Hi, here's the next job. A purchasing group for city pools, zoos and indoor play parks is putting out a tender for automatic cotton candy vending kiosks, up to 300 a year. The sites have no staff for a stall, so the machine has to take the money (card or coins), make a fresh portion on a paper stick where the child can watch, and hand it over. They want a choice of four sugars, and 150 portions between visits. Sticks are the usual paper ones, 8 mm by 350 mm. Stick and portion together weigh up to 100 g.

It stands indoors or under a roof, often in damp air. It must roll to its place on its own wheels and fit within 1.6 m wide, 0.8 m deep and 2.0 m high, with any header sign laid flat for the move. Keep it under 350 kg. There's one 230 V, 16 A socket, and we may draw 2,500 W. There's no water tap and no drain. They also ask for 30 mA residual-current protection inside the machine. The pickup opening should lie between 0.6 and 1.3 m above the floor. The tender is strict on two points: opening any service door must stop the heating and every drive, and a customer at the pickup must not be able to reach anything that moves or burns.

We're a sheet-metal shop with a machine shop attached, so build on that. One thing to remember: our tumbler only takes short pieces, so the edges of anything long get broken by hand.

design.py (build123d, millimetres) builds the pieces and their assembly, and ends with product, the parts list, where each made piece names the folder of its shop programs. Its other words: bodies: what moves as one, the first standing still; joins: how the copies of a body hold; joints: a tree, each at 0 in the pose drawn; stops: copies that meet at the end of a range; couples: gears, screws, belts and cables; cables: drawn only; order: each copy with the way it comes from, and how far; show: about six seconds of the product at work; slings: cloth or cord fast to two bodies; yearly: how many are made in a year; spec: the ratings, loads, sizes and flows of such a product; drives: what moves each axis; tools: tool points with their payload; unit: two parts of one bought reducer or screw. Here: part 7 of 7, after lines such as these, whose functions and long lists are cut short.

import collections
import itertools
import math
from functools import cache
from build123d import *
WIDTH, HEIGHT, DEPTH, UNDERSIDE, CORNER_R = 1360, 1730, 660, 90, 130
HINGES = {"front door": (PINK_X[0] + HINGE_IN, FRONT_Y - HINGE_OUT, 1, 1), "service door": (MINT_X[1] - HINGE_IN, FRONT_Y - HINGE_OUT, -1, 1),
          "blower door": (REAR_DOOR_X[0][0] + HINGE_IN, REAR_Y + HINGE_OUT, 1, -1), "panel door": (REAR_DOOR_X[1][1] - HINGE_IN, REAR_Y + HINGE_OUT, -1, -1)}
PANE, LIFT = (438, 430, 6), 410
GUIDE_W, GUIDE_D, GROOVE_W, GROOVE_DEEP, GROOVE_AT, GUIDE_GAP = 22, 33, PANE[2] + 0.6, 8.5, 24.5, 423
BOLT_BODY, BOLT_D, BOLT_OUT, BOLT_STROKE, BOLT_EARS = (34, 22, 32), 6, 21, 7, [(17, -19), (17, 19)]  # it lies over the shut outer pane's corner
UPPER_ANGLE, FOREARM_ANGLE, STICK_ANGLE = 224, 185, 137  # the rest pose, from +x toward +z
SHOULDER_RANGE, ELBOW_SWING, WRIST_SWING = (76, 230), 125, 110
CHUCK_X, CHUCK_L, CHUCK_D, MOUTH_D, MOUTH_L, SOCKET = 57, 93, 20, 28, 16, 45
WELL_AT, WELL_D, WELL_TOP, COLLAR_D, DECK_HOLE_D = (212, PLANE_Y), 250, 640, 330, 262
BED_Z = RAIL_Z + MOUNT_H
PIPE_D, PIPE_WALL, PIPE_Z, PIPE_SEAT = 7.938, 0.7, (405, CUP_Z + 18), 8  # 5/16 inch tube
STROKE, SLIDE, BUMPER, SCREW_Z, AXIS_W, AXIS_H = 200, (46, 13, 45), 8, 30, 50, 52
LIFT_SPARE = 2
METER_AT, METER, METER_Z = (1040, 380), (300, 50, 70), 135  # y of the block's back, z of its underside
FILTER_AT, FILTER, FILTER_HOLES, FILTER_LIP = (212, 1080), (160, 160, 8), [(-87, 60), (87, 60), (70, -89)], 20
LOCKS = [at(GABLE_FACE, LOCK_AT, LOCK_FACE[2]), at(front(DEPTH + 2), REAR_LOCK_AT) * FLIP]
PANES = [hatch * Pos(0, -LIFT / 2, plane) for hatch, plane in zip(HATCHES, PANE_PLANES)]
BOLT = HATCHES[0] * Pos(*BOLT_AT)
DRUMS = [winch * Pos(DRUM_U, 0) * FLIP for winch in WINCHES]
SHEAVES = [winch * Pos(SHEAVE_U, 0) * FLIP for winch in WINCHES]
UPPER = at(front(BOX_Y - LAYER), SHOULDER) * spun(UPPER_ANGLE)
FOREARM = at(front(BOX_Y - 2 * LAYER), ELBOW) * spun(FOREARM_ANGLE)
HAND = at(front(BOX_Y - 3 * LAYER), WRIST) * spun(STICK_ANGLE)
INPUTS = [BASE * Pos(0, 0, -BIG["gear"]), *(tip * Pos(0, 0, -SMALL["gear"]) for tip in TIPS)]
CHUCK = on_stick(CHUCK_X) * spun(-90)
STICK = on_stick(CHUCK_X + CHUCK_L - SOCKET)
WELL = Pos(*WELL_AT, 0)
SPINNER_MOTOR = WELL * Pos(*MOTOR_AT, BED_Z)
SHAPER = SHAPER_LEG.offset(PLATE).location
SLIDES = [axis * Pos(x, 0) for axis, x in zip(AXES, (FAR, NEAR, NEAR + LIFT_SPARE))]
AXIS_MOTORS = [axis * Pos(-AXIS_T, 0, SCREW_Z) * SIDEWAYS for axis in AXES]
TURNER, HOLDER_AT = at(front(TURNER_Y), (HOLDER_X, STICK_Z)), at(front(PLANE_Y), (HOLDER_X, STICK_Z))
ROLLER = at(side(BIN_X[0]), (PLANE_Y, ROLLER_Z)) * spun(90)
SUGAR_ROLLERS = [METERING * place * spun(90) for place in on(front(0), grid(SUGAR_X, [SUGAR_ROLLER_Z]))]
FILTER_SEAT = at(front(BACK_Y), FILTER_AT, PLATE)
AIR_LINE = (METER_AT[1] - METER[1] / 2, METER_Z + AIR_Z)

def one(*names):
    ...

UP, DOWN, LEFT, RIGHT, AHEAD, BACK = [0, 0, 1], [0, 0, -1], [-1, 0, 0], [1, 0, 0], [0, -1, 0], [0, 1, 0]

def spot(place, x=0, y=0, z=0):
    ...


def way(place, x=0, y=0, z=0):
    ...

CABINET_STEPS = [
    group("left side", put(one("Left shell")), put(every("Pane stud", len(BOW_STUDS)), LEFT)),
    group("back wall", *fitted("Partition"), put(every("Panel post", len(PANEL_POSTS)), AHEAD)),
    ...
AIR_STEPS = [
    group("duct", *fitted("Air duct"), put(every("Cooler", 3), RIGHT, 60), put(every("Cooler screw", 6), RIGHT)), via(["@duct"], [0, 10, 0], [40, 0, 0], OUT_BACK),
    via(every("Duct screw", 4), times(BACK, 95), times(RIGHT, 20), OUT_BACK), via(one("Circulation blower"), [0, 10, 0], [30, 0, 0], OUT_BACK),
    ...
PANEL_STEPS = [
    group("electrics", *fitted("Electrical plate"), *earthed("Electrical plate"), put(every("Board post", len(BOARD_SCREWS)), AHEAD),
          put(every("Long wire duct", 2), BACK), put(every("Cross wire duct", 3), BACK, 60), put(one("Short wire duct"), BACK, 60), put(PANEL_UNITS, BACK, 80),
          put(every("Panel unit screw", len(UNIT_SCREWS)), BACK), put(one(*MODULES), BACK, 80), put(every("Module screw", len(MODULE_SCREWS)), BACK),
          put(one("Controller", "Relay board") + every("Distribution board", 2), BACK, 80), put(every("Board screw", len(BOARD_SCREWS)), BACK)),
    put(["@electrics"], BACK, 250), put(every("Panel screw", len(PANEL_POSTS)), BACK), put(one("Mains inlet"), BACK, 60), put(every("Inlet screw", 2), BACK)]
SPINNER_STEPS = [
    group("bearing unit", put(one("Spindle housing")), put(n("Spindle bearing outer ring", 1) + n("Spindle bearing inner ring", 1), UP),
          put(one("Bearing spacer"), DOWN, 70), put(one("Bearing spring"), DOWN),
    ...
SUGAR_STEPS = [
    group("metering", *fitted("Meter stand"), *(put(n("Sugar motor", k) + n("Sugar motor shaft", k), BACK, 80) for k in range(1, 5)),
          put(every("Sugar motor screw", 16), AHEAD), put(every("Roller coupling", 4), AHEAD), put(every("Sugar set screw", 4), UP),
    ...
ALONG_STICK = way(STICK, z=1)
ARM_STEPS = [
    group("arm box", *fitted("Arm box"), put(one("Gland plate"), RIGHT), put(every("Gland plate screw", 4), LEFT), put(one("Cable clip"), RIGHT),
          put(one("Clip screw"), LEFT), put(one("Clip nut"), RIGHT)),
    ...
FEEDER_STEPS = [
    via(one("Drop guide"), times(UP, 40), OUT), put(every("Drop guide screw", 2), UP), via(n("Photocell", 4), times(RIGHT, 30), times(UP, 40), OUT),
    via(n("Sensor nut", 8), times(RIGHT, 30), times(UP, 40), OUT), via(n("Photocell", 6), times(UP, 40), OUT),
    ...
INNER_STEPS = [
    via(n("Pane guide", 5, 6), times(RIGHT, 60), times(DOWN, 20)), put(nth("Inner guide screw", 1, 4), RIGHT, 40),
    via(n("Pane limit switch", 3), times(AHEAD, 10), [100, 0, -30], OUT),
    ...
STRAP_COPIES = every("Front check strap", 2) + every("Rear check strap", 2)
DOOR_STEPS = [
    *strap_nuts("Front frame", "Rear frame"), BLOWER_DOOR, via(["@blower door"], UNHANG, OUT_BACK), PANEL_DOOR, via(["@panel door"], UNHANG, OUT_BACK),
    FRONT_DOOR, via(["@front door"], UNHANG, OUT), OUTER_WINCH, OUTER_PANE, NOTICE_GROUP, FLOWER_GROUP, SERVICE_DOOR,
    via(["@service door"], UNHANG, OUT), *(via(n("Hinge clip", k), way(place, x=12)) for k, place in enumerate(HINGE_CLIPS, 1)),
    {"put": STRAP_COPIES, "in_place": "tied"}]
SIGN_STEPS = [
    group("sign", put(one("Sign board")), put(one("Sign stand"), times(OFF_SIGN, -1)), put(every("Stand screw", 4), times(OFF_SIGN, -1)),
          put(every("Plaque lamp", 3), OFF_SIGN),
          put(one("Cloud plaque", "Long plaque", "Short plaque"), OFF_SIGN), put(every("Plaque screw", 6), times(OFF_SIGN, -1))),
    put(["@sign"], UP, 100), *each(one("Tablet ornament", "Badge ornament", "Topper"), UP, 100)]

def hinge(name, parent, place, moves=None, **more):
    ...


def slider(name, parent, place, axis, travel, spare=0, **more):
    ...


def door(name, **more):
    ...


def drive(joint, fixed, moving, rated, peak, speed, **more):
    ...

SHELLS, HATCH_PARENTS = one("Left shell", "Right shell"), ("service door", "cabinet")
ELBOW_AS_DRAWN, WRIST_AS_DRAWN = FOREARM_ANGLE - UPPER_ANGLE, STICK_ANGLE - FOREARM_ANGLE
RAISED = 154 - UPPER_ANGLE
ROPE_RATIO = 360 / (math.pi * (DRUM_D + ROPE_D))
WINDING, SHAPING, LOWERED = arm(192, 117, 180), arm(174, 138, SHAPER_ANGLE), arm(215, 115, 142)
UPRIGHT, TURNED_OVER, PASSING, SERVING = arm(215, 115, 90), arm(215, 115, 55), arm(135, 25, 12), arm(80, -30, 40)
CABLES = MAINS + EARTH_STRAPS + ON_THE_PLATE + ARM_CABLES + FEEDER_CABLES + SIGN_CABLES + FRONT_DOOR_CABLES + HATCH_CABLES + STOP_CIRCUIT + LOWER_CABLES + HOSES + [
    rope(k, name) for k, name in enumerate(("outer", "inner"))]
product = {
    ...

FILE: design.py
    "joints": [
        # The doorway's sill and the chamber's floor bound the shoulder. Dowels stop each pitch joint a little past its range.
        hinge("shoulder", "cabinet", UPPER, "upper arm", range=[limit - UPPER_ANGLE for limit in SHOULDER_RANGE], after={"inner pane": LIFT}),
        hinge("elbow", "upper arm", FOREARM, "forearm", range=[-ELBOW_SWING - ELBOW_AS_DRAWN, ELBOW_SWING - ELBOW_AS_DRAWN], after={"inner pane": LIFT, "shoulder": RAISED}),
        hinge("wrist", "forearm", HAND, range=[-WRIST_SWING - WRIST_AS_DRAWN, WRIST_SWING - WRIST_AS_DRAWN], after={"shoulder": RAISED}),
        hinge("twirl", "wrist", CHUCK, "chuck"),
        slider("stick", "chuck", STICK, ALONG_STICK, SOCKET + 5, comes_out=True, holds_by=one("Chuck spring", "Paper stick")),
        slider("filter", "cabinet", FILTER_SEAT, UP, FILTER_LIP - 2, comes_out=True),  # lifted over its lip, the mesh comes forward
        hinge("shoulder rotor", "cabinet", INPUTS[0]), hinge("elbow rotor", "upper arm", INPUTS[1]), hinge("wrist rotor", "forearm", INPUTS[2]),
        hinge("head", "cabinet", WELL * Pos(0, 0, BED_Z)), hinge("spinner rotor", "cabinet", SPINNER_MOTOR), hinge("shaper roller", "cabinet", SHAPER),
        hinge("stick roller", "cabinet", ROLLER),
        slider("ejector", "cabinet", SLIDES[0], RIGHT, STROKE), slider("traverse", "cabinet", SLIDES[1], RIGHT, STROKE), slider("lift", "traverse", SLIDES[2], DOWN, STROKE, LIFT_SPARE),
        hinge("turner", "lift", HOLDER_AT, range=[0, 90], after={"traverse": STROKE}),
        *(hinge(f"{name} screw", parent, motor) for name, parent, motor in zip(("ejector", "traverse", "lift"), ("cabinet", "cabinet", "traverse"), AXIS_MOTORS)),
        *(hinge(f"sugar roller {k}", "cabinet", place) for k, place in enumerate(SUGAR_ROLLERS, 1)),
        # The locks are drawn open. A quarter turn puts each cam behind the frame, and the locked door traps its neighbour's tongue; open doors swing free
        door("service door"), door("front door", after={"service door": 90}), door("panel door"), door("blower door", after={"panel door": 90}),
        hinge("service lock", "service door", LOCKS[0], range=[0, 90], holds_by=one("Service lock", "Service lock plug")), hinge("rear lock", "panel door", LOCKS[1], range=[0, 90], holds_by=one("Rear lock", "Rear lock plug")),
        slider("pane bolt", "service door", BOLT * Pos(0, 0, GROOVE_AT), way(BOLT, x=1), BOLT_STROKE),
        slider("outer pane", "service door", PANES[0], UP, LIFT, after={"pane bolt": BOLT_STROKE}), slider("inner pane", "cabinet", PANES[1], UP, LIFT),
        *(hinge(f"{name} {part}", HATCH_PARENTS[k], places[k]) for k, name in enumerate(("outer", "inner")) for part, places in (("drum", DRUMS), ("sheave", SHEAVES))),
    ],
    "stops": [
        *({"joint": "pane bolt", "at": end, "between": one("Pane bolt plunger", "Pane bolt")} for end in (0, BOLT_STROKE)),
        *({"joint": name, "at": 0, "between": [f"{name.capitalize()}-1", f"Door buffer-{k // 2 + 1}"]} for k, name in enumerate(HINGES)),
        *({"joint": name, "at": end - spare, "between": [f"Slide-{k}", f"Bumper-{bumper}"]}
          for k, name, bumpers, spare in ((1, "ejector", (2, 1), 0), (2, "traverse", (3, 4), 0), (3, "lift", (5, 6), LIFT_SPARE)) for end, bumper in zip((0, STROKE), bumpers)),
        *({"joint": f"{name} pane", "at": end, "between": [f"Hatch pane-{k}", f"{name.capitalize()} guide screw-{screw}"]} for k, name in enumerate(("outer", "inner"), 1) for end, screw in ((0, 1), (LIFT, 5))),
    ],
    "slings": [[strap, "cabinet", name] for strap, name in zip(STRAP_COPIES, HINGES)],
    "couples": [
        *({"follows": f"{joint.lower()} rotor", "drive": joint.lower(), "ratio": ratio, "between": one(f"{joint} pinion", f"{joint} output"), "unit": True} for joint, ratio in (("Shoulder", 10), ("Elbow", 10), ("Wrist", 5))),
        {"follows": "spinner rotor", "drive": "head", "between": one("Motor pulley", "Spindle pulley"), "belt": "Belt-1"},
        *({"follows": f"{name} screw", "drive": name, "ratio": sense * 360 / 8, "starts": 4, "between": [f"Lead screw-{k}", f"Lead nut-{k}"]} for k, name, sense in ((1, "ejector", 1), (2, "traverse", -1), (3, "lift", -1))),
        *({"follows": f"{name} drum", "drive": f"{name} pane", "ratio": ROPE_RATIO, "cable": True} for name in ("outer", "inner")),
    ],
    "drives": [
        drive("shoulder", "Shoulder motor-1", "Shoulder rotor-1", 10, 17, 90), drive("elbow", "Elbow motor-1", "Elbow rotor-1", 3, 3.8, 120),
        drive("wrist", "Wrist motor-1", "Wrist rotor-1", 1.5, 1.9, 180), drive("twirl", "Twirl motor-1", "Twirl rotor-1", 0.1, 0.15, 2400),
        drive("head", "Spinner motor-1", "Spinner rotor-1", 0.3, 0.6, 21000),
        drive("stick roller", "Stick roller motor-1", "Stick roller motor shaft-1", 0.7, 1.8, 180), drive("turner", "Turner motor-1", "Turner rotor-1", 0.28, 0.4, 180),
        *(drive(name, f"Axis motor-{k}", f"Lead screw-{k}", 60, 120, 100) for k, name in enumerate(("ejector", "traverse", "lift"), 1)),
        *(drive(f"sugar roller {k}", f"Sugar motor-{k}", f"Sugar motor shaft-{k}", 0.7, 1.8, 180) for k in range(1, 5)),
        drive("pane bolt", "Pane bolt-1", "Pane bolt plunger-1", 5, 8, 200),
        # the brake of each winch is its self-locking worm; a pane closes by its own 13 N alone
        *(drive(f"{name} pane", f"Winch motor-{k}", f"Winch motor shaft-{k}", 22, 55, 100, brake=True) for k, name in enumerate(("outer", "inner"), 1)),
    ],
    "tools": [{"on": "Chuck-1", "at": spot(CHUCK, z=CHUCK_L), "payload_kg": 0.1}],
    "cables": CABLES,

    "order": CABINET_STEPS + AIR_STEPS + PANEL_STEPS + SPINNER_STEPS + SUGAR_STEPS + ARM_STEPS + FEEDER_STEPS + INNER_STEPS + DOOR_STEPS + SIGN_STEPS,
    "show": [
        {"light": True, "seconds": 0.1},
        {"move": {**WINDING, "stick roller": 360, "sugar roller 1": 360, "head": 720}, "seconds": 0.8},
        {"move": {"twirl": 1440, "head": 4320, "sugar roller 2": 360, "ejector": STROKE}, "seconds": 1.2, "steady": True},
        {"move": {**SHAPING, "twirl": 2160, "traverse": STROKE, "ejector": 0}, "seconds": 0.7},
        {"move": LOWERED, "seconds": 0.3},
        {"move": {**UPRIGHT, "inner pane": LIFT, "turner": 90}, "seconds": 0.6},
        {"move": TURNED_OVER, "seconds": 0.3},
        {"move": PASSING, "seconds": 0.9},
        {"move": SERVING, "seconds": 0.7},
        {"move": {"pane bolt": BOLT_STROKE}, "seconds": 0.1},
        {"move": {"outer pane": LIFT, "lift": STROKE - LIFT_SPARE}, "seconds": 0.8},
    ],
    "spec": {"size": [WIDTH, 710, None], "grams": 300000, "volts": 230, "watts": 2500, "hot": {"Head cup-1": 170, "Induction coil-1": 110, "Heater board-1": 70},
             "flows": [{"of": "air", "bar": 0.05, "bore": 6, "in": list(mouth), "out": list(end)} for mouth, end in (
                 [(METER_AT[0] + way * (METER[0] / 2 + 4), *AIR_LINE) for way in (1, -1)], [(*WELL_AT, PIPE_Z[0] + 22), (*WELL_AT, PIPE_Z[1] - 2)])]},
}
